**Background**

Laboratories and equipment builders join vacuum chambers, pumps and valves with stainless ISO-K63 flanges. Each joint needs a reusable centering ring with a rubber O-ring: it lines up two identical flanges and seals between them. Our customers open a joint about monthly for ten years. We expect to sell 3,000 rings a year.

**Goals**

- Bring the two flanges in line within 0.5 mm.
- Seal down to 1e-8 mbar, with a helium leak of at most 1e-9 Pa m³/s.
- Leave a clear bore of at least 63 mm.
- Handle as one item, with nothing to drop. The rubber must be replaceable without tools, and by a seal that any dealer stocks.
- Mass at most 75 g, since the fitter often holds the ring against an upright flange with his fingertips.
- Works cost of about €20.

**Constraints**

- Flanges to ISO 1609: 95 mm outside, with a recess 70.0 mm in diameter and 4.5 mm deep, its edge chamfered 0.3 mm.
- Clamped flange faces stand 3.9 ± 0.1 mm apart. Claws are tightened one at a time; beside the first one, the gap at the rim must not close below 3.8 mm.
- Three or four claw clamps, each giving at least 2 kN. Their throats stand on a 96.6 mm circle, and the ring must not press on them.
- While the joint is being made, a component of up to 10 kg may rest on the ring.
- Dry air, nitrogen and argon inside; room air outside. Up to 1.5 bar absolute inside while venting.
- −15 to 150 °C, including bake-out.

---

**A gap of 3.9 mm decides the rubber**

The flanges fix most of the axial sizes. Their faces must stop 3.9 mm apart, so metal has to set that distance and the rubber has to be thicker. Among standard cords, 3.53 mm would not touch both faces and 6.99 mm would be squeezed by 44%. The 5.33 mm cord is squeezed by (5.33 − 3.9)/5.33 = 27%, which suits a static vacuum seal. With the cord's ±0.13 mm and a stop held to ±0.05 mm, the squeeze stays between 24 and 29.5%.

A special section bonded to a carrier would need its own mould, and every spare would have to come from us. The €20 aim and the wish for a dealer's seal both rule that out. I take ISO 3601-1 size 337, 75.57 x 5.33 mm, in FKM of 75 Shore A. Nitrile would not last at 150 °C, and silicone lets too much gas through.

I estimate 2.7 kN to flatten the cord, still to be tested; three claws give 6 kN. Air pressure adds 0.101 MPa over an 81.9 mm circle, about 530 N, which helps to hold the joint shut.

**Lips that centre before the rubber touches**

The centering ring is a tube with a web round its middle. The web is the 3.9 mm stop, and a lip on each side enters a flange recess. The lips are 69.7 mm outside, 0.3 mm under the recess. They stand 2 mm above the web while the free rubber stands 0.7 mm proud, so a lip is 1.3 mm into its recess before the flange meets the rubber. The total height is 7.9 mm.

The bore is 67 mm, which leaves a lip wall of 1.35 mm. Suppose the 10 kg component rests on 10 mm of arc, 1.7 mm above the web. The bending moment is 98 N x 1.7 mm = 167 N mm, the section modulus is 10 x 1.35²/6 = 3.0 mm³, and the stress is 55 MPa. Stainless steel 304 yields at about 205 MPa. A 0.6 mm wall would see about 280 MPa and bend.

Aluminium would carry this load too, but the lip slides into a steel recess at every opening for ten years, and a softer lip would be scored and shed particles into the vacuum. So this ring is 304. A radius of 0.25 mm at each lip's root fits under the 0.3 mm chamfer of the recess.

**Why there is a second ring**

With a web of 77.8 mm outside, the flange's rim overhangs the stop by 8.6 mm. Tighten one claw and the flange tips about the web's edge, with the far side propped on unsqueezed rubber. The tilt is 1.43 mm over about 80 mm, so the rim closes by 8.6 x 1.43/80 = 0.15 mm, to 3.75 mm. That breaks the 3.8 mm limit. The stop has to come close to the rim.

One wide web cannot do it, because a single cord that touches both flanges cuts the metal in two. I therefore put a separate spacer ring outside the rubber, also 3.9 mm thick, 86 mm inside and 94 mm outside. With its 0.2 mm chamfer it ends 0.7 mm short of the flange's rim, so a tipped flange closes the gap there by only 0.7 x 1.43/80 = 0.01 mm.

A closed spacer is the simple choice, but rubber keeps its volume. Flattened to 3.9 mm, the normal cord becomes about 6.5 mm wide and the thickest about 6.8 mm. A closed ring with room for the thickest cord would have its inner edge at a radius of 43.7 mm. The free normal cord reaches only 43.6 mm, so the ring would drop off. I split the spacer instead, with a gap of 2.5 mm, and let it spread.

**Two hollows hold the cord**

The web and the spacer have the same hollow, facing each other: radius 1.8 mm, 1 mm deep, with shoulders of radius 0.2 mm. The free cord lies on the shoulders. They overlap it by 0.6 mm radially, so it cannot roll off either way, and the roots stay 0.4 mm clear for the bulge. Between roots there is 6.1 mm; the spreading spacer gives the rest. A hollow of 2.2 mm radius at the same depth would run its shoulders out to the faces. At 1.8 mm a land of 0.2 mm remains. On its seat the O-ring is stretched from 75.57 to 76.6 mm inside, or 1.4%, enough to grip.

The spacer is aluminium 6061-T6. It lies outside the seal, in room air, and it weighs about 7.6 g; in steel it would weigh 22 g and take the product to 75 g, with nothing left under the limit.

**A short spring across the split**

A sawn ring returns to its cut width but no further, so on a thin cord it would sit loose. A light pull closes it. It need not resist the venting pressure: 0.05 MPa on 3.9 mm of height pushes the cord outward with 0.2 N/mm, while friction at a coefficient of 0.2 holds about 4 N/mm if the squeezing force is as estimated.

I use 28 mm of bought close-wound stainless coil, 1.8 mm outside, of 0.28 mm wire, with 0.5 N initial tension. A coil all round would take about 290 mm and need its ends joined. The short piece lies in a rim groove 1.9 mm wide and 1.9 mm deep. Two flat punch marks, 13.5° to each side of the split, sink the groove's upper wall by 0.25 mm and press the coil oval by 0.15 mm. About 56 coils are left working between them, so the rate is 70,000 x 0.28⁴/(8 x 1.52³ x 56) = 0.27 N/mm. The split stretches the coil by 2.5 mm: 0.5 + 0.27 x 2.5 = 1.2 N.

The grip of the stakes depends on the groove, so its walls hold ±0.03 mm and the undersides of the stakes ±0.05 mm. I want 15 N from each stake, to be proved by pulling samples after a bake.

**Making 3,000 a year**

Dies for forging or for a rolled profile would not pay at this number, so both rings are turned from heavy-wall tube. On the centering ring, the bore, one lip and the seat are cut in one chucking; the second side is finished in soft jaws round the first lip. Lips are turned to Ra 0.8 µm. There are no welds or blind holes to trap gas, though the hollow behind the cord may hold a little.

The spacer is turned whole, so that it stays round in the chuck, and slit last, in stacks, with a saw. Its groove walls are 1 mm thick, thin enough to stake.

Assembly starts with the spacer. The spring is laid slack across the split in a flat nest that holds the split shut, and one stroke sets both stakes. As the split reopens, it stretches the spring by itself. The pair is washed and dried. The O-ring is stretched over the web into its seat, dry and without twist. Then the spacer is spread by about 4 mm at the split, passed over the cord and let go. The same movement by hand changes the seal.

**Against the brief**

- Alignment within 0.5 mm: met only while the recesses hold 70.0 mm. The smallest lip leaves 0.37 mm of play, and run-out between the lips can add 0.1 mm, so 0.47 mm at worst. Recesses more than 0.03 mm oversize would use up the rest, so the buyer must give their tolerance; a wider one calls for larger lips.
- Face gap 3.9 ± 0.1 mm: met by both stops as made, 3.85 to 3.95 mm. Whether the claws close the joint onto them is to be tested.
- At least 3.8 mm beside the first claw: to be tested. The spacer is thick enough, but that claw's load lands on the 1 mm walls of the spring groove, which may bend. With 2 kN at the edge, 0.75 mm beyond the groove's round root, they pass the 275 MPa yield of 6061-T6 unless the load spreads over more than 33 mm of rim. That spread must be worked out before release; if it is less, the groove must be narrower and the spring thinner.
- Clear bore of 63 mm: met, 67 mm.
- Recess depth: met, 2 mm of lip in 4.5 mm.
- 10 kg resting on the ring: met for strength, 55 MPa on the assumed arc. The short lips cannot keep an overhanging component from tipping, so the fitter must steady it. He also needs his hands for the claws, so the fitting instructions must call for a stand or sling to carry such a component until the last claw is tight. Whether the buyer accepts that is still open; if not, the joint needs a support that isn't in the model yet.
- Mass of 75 g: met. 42 g centering ring, 7.6 g spacer, 10.5 g O-ring and 0.2 g spring make about 60 g.
- One item: met if the stakes hold the spring, which is to be tested.
- Stock seal, no tools: met.
- Closing force within the claws' 6 kN: to be tested.
- Vacuum, leak rate, venting, the temperature range and ten years of monthly openings: to be tested. Given hours, helium also seeps through the rubber itself: at a handbook permeability of about 1e-11 m²/s, the cord passes 1e-11 x 0.257 x 0.0039/0.0065 x 100,000 = 1.5e-7 Pa m³/s, far over 1e-9. The buyer must say whether a short spray test counts; otherwise the seal must be metal.
- No pressure on the claws: to be tested. I estimate that the clamped spacer spreads to 95.0 mm, or 95.5 mm with the thickest cord. At 150 °C these become 95.6 and 96.1 mm, inside the throats on 96.6 mm. A spacer as wide as the flange, 95 mm, would reach 97.1 mm with the thickest cord and press on them. The 94 mm spacer pays for its clearance with the wall behind the spring groove, which is 1.1 mm instead of 1.6 mm. Grease would let the cord slide and spread the spacer further, so the fitting instructions must also call for a dry ring. Play at the lips can use 0.37 mm of the 0.5 mm left, and the spread is an estimate, so the clearance has to be tested at 150 °C with the thickest cord; so has whether the thin wall stands staking and spreading.
- €20: not costed; quotes for both turned rings at 3,000 a year have to settle it. The stock O-ring, tube stock without dies and the short cut spring serve it. The spring is also the first saving to try: a spacer turned slightly smaller might grip by its own stiffness.

design.py (build123d, millimetres) builds the pieces and their assembly, and ends with product, the parts list, where each made piece names the folder of its shop programs. Its other words: joins: how the copies of a body hold; flexible: thin and springy; order: each copy with the way it comes from, and how far; set: formed after fitting; part_of: the larger machine; yearly: how many are made in a year; spec: the ratings, loads, sizes and flows of such a product; tolerances: datums, sizes and fits that matter, by piece.

FILE: design.py
from math import cos, radians, sin, tau

from build123d import *


# Centering ring
LIP_D = 69.7  # ISO 1609 DN 63: 0.3 under the flange's recess
LIP_H = 2  # the lower lip equals the upper
WEB = 3.9  # ISO 1609: the stop between the flange faces
HEIGHT = WEB + 2 * LIP_H
BORE_D = 67
WEB_D = 77.8
LIP_CHAMFER = 0.3
LIP_ROOT_R = 0.25
BORE_CHAMFER = 0.2

# O-ring, ISO 3601-1 size 337 (75.57 x 5.33)
CORD = 5.3  # as stretched 1.4% on its seat

# Hollow in both metal rings: the free cord lies on its shoulders, and the squeezed cord bulges to its root
HOLLOW_R = 1.8
HOLLOW_DEPTH = 1
SHOULDER_R = 0.2

# Spacer ring
SPACER_OD = 94  # 1 under an ISO-K63 flange: the squeezed cord spreads it to 95, at worst 96.1, inside the claws' throats on 96.6
SPACER_ID = 86
RIM_CHAMFER = 0.2
GROOVE_W = 1.9
GROOVE_D = 90.2  # round-bottomed root
SPLIT = 2.5
SPLIT_ANGLE = 180
STAKE_D = 3  # flat punch, centred on the rim
STAKE_ANGLE = 13.5  # to each side of the split
STAKE_DEPTH = 0.25

# Extension spring: 1.2 N as fitted, 2 N in the clamped joint, 2.5 N at 150 C
SPRING_OD = 1.8
WIRE = 0.28  # a stock gauge
CLOSE_PITCH = WIRE + 0.01  # coil on coil
SPRING_LENGTH = 28  # as cut: a round tail of 3 stands behind each stake
COILS = round(SPRING_LENGTH / CLOSE_PITCH)
COIL_R = (SPRING_OD - WIRE) / 2
SPRING_PATH_R = (GROOVE_D + SPRING_OD) / 2
PINCH = SPRING_OD - (GROOVE_W - STAKE_DEPTH)  # the stakes press the coils oval by this
PINCH_AT = SPRING_PATH_R * radians(STAKE_ANGLE) - SPLIT / 2  # from the middle of the slack spring

BAND = 0.05  # plus or minus, on what sets the squeeze, the split's gap and the stakes' grip
GROOVE_BAND = 0.03  # plus or minus, on each wall of the groove
LAND_Z = WEB / 2 - 0.1  # middle of the lands beside the hollows
STAKE_UNDERSIDE = Vector(SPACER_OD / 2 - STAKE_D / 4, 0, GROOVE_W / 2 - STAKE_DEPTH).rotate(Axis.Z, SPLIT_ANGLE)
OUTWARD = (Align.MIN, Align.CENTER)


def make_centering_ring():
    with BuildPart() as ring:
        with BuildSketch(Plane.XZ) as section:
            with Locations((BORE_D / 2, 0)):
                Rectangle((LIP_D - BORE_D) / 2, HEIGHT, align=OUTWARD)
            chamfer(section.vertices().group_by(Axis.X)[-1], LIP_CHAMFER)
            chamfer(section.vertices().group_by(Axis.X)[0], BORE_CHAMFER)
            with Locations((LIP_D / 2, 0)):
                Rectangle((WEB_D - LIP_D) / 2, WEB, align=OUTWARD)
            lip_roots = section.vertices().group_by(Axis.X)[-2].sort_by(Axis.Y)[1:3]
            fillet(lip_roots, LIP_ROOT_R)
            with Locations((WEB_D / 2 - HOLLOW_DEPTH + HOLLOW_R, 0)):
                Circle(HOLLOW_R, mode=Mode.SUBTRACT)
            shoulders = section.vertices().group_by(Axis.X)[-1].sort_by(Axis.Y)[1:3]
            fillet(shoulders, SHOULDER_R)
        revolve(axis=Axis.Z)
    return ring.part


def make_o_ring():
    with BuildPart() as ring:
        Torus((WEB_D + SPACER_ID) / 4, CORD / 2)
    return ring.part


def spacer_blank():
    """The spacer ring before it is staked."""
    with BuildPart() as ring:
        with BuildSketch(Plane.XZ) as section:
            with Locations((SPACER_ID / 2, 0)):
                Rectangle((SPACER_OD - SPACER_ID) / 2, WEB, align=OUTWARD)
            chamfer(section.vertices().group_by(Axis.X)[-1], RIM_CHAMFER)
            with Locations((SPACER_ID / 2 + HOLLOW_DEPTH - HOLLOW_R, 0)):
                Circle(HOLLOW_R, mode=Mode.SUBTRACT)
            shoulders = section.vertices().group_by(Axis.X)[0].sort_by(Axis.Y)[1:3]
            fillet(shoulders, SHOULDER_R)
            with Locations((SPACER_OD / 2, 0)):
                SlotOverall(SPACER_OD - GROOVE_D, GROOVE_W, mode=Mode.SUBTRACT)
        revolve(axis=Axis.Z)
        with PolarLocations(SPACER_OD / 2, 1, SPLIT_ANGLE):
            Box(SPACER_OD - WEB_D, SPLIT, WEB, mode=Mode.SUBTRACT)
    return ring.part


def make_spacer_ring():
    blank = spacer_blank()
    with BuildPart() as ring:
        add(blank)
        with BuildSketch(Plane.XY.offset(WEB / 2 - STAKE_DEPTH)) as stakes:
            with PolarLocations(SPACER_OD / 2, 2, SPLIT_ANGLE - STAKE_ANGLE, 2 * STAKE_ANGLE, endpoint=True):
                Circle(STAKE_D / 2)
            Circle(SPACER_OD / 2, mode=Mode.INTERSECT)
        extrude(stakes.sketch, amount=STAKE_DEPTH, mode=Mode.SUBTRACT)
        # Each stake sinks the groove's upper wall onto the coils
        extrude(stakes.sketch, amount=-(WEB - GROOVE_W) / 2)
    return ring.part


def make_spring():
    """Lies on z = 0, bowed about the ring's axis: stretched by the split between the stakes, oval under them, close-wound behind."""
    points = []
    for coil in range(COILS):
        middle = (coil + 0.5 - COILS / 2) * CLOSE_PITCH
        rise = COIL_R - PINCH / 2 if abs(abs(middle) - PINCH_AT) < STAKE_D / 2 else COIL_R
        for turn in (eighth / 8 for eighth in range(-4, 4)):
            slack = middle + turn * CLOSE_PITCH
            stretch = SPLIT / 2 * max(-1, min(1, slack / (PINCH_AT - STAKE_D / 2)))
            bow = (slack + stretch) / SPRING_PATH_R
            r = SPRING_PATH_R + COIL_R * sin(tau * turn)
            points.append((r * cos(bow), r * sin(bow), WIRE / 2 + rise * (1 + cos(tau * turn))))
    helix = Spline(points).edge()
    coils = Wire([helix.trim(n / COILS, (n + 1) / COILS) for n in range(COILS)])
    with BuildPart() as spring:
        with BuildSketch(Plane(helix @ 0, z_dir=helix % 0)):
            Circle(WIRE / 2)
        sweep(path=coils, is_frenet=True)
    return spring.part


if __name__ == "__main__":
    assembly = Compound(children=[
        Location((0, 0, HEIGHT / 2)) * make_centering_ring(),  # Centering ring-1
        Location((0, 0, HEIGHT / 2)) * make_o_ring(),  # O-ring-1
        Location((0, 0, HEIGHT / 2)) * make_spacer_ring(),  # Spacer ring-1
        Location((0, 0, (HEIGHT - GROOVE_W) / 2), (0, 0, SPLIT_ANGLE)) * make_spring(),  # Spring-1
    ])

product = {
    "name": "ISO63 vacuum centering ring with O-ring and spacer ring",
    "yearly": 3000,
    "pieces": {
        "Centering ring": {"folder": "centering_ring", "material": "stainless steel 304", "finish": "stainless steel"},
        # Named by its free size, 75 Shore A; drawn stretched on its seat
        "O-ring": {"bought": "ORING 75.57x5.33", "material": "rubber FKM", "finish": "black rubber", "grams": 10.5},
        "Spacer ring": {"folder": "spacer_ring", "material": "aluminium 6061-T6", "finish": "aluminium", "set": True},
        # Spring-temper garter coil, as spring makers sell it by the metre
        "Spring": {"bought": f"close-wound extension spring stock {SPRING_OD} x {WIRE}, initial tension 0.5 N, passivated, "
                             f"cut to {SPRING_LENGTH} with plain ends",
                   "material": "stainless steel 304", "finish": "stainless steel", "grams": 0.2, "flexible": True},
    },
    "joins": [["Spacer ring-1", "Spring-1", "stake"]],
    "order": [
        {"group": "sprung spacer", "steps": [
            {"put": ["Spacer ring-1"]},
            # Laid in slack; a flat nest holds the split shut while one stroke sets both stakes. The pair is then cleaned
            {"put": ["Spring-1"], "from": [-1, 0, 0], "travel": 15},
        ]},
        {"put": ["Centering ring-1"]},
        {"put": ["O-ring-1"], "from": [0, 0, 1], "travel": 15},  # stretched over the web's edge
        {"put": ["@sprung spacer"], "from": [0, 0, 1], "travel": 15},  # its split sprung 4 wider to pass the cord
    ],
    "tolerances": {
        "Centering ring": {
            "general": "ISO 2768-fK",
            "datums": [[(LIP_D + WEB_D) / 4, 0, -WEB / 2], [LIP_D / 2, 0, (WEB + LIP_H) / 2]],
            "features": [{"at": [(LIP_D + WEB_D) / 4, 0, WEB / 2], "place": BAND, "ra": 0.8},
                         # Named on the land; it holds for the shoulders too, gauged over balls of the cord's size
                         {"at": [WEB_D / 2, 0, LAND_Z], "size": [-BAND, BAND]},
                         *[{"at": [LIP_D / 2, 0, side * (WEB + LIP_H) / 2], "size": "h9", "ra": 0.8} for side in (1, -1)]],
        },
        "Spacer ring": {
            "general": "ISO 2768-fK",
            "datums": [[GROOVE_D / 2, 0, -WEB / 2]],
            "features": [{"at": [GROOVE_D / 2, 0, WEB / 2], "place": BAND},
                         *[{"at": [(SPRING_PATH_R + SPACER_OD / 2) / 2, 0, side * GROOVE_W / 2], "place": GROOVE_BAND} for side in (1, -1)],
                         *[{"at": list(STAKE_UNDERSIDE.rotate(Axis.Z, side * STAKE_ANGLE)), "place": BAND} for side in (1, -1)],
                         # Named on the land; it holds for the shoulders too, cut in the same pass
                         {"at": [SPACER_ID / 2, 0, LAND_Z], "size": [-BAND, BAND]}],
        },
    },
    # The O-ring stands free as sold; the joint's two flanges squeeze it to WEB, by 27%
    "part_of": "ISO-K63 vacuum flange joint",
    "spec": {
        "size": [SPACER_OD, SPACER_OD, HEIGHT],
        "grams": 60,
        "mates": [["Centering ring-1", "ISO63 ring"]],
        "vacuum": ["Centering ring-1", "O-ring-1"],
        "wetted": ["Centering ring-1", "O-ring-1"],
        "meets": ["air", "N2", "Ar"],
        "mbar": 1e-8,
        "bake_c": 150,
        "range_c": [-15, 150],
        "celsius": [-15, 150],
        # The line's gas through the bore: 1 bar is absolute, when vented; in use the air presses from outside
        "flows": [{"of": "air", "bar": 1, "in": [0, 0, LIP_H], "out": [0, 0, HEIGHT - LIP_H], "bore": 63}],
    },
}
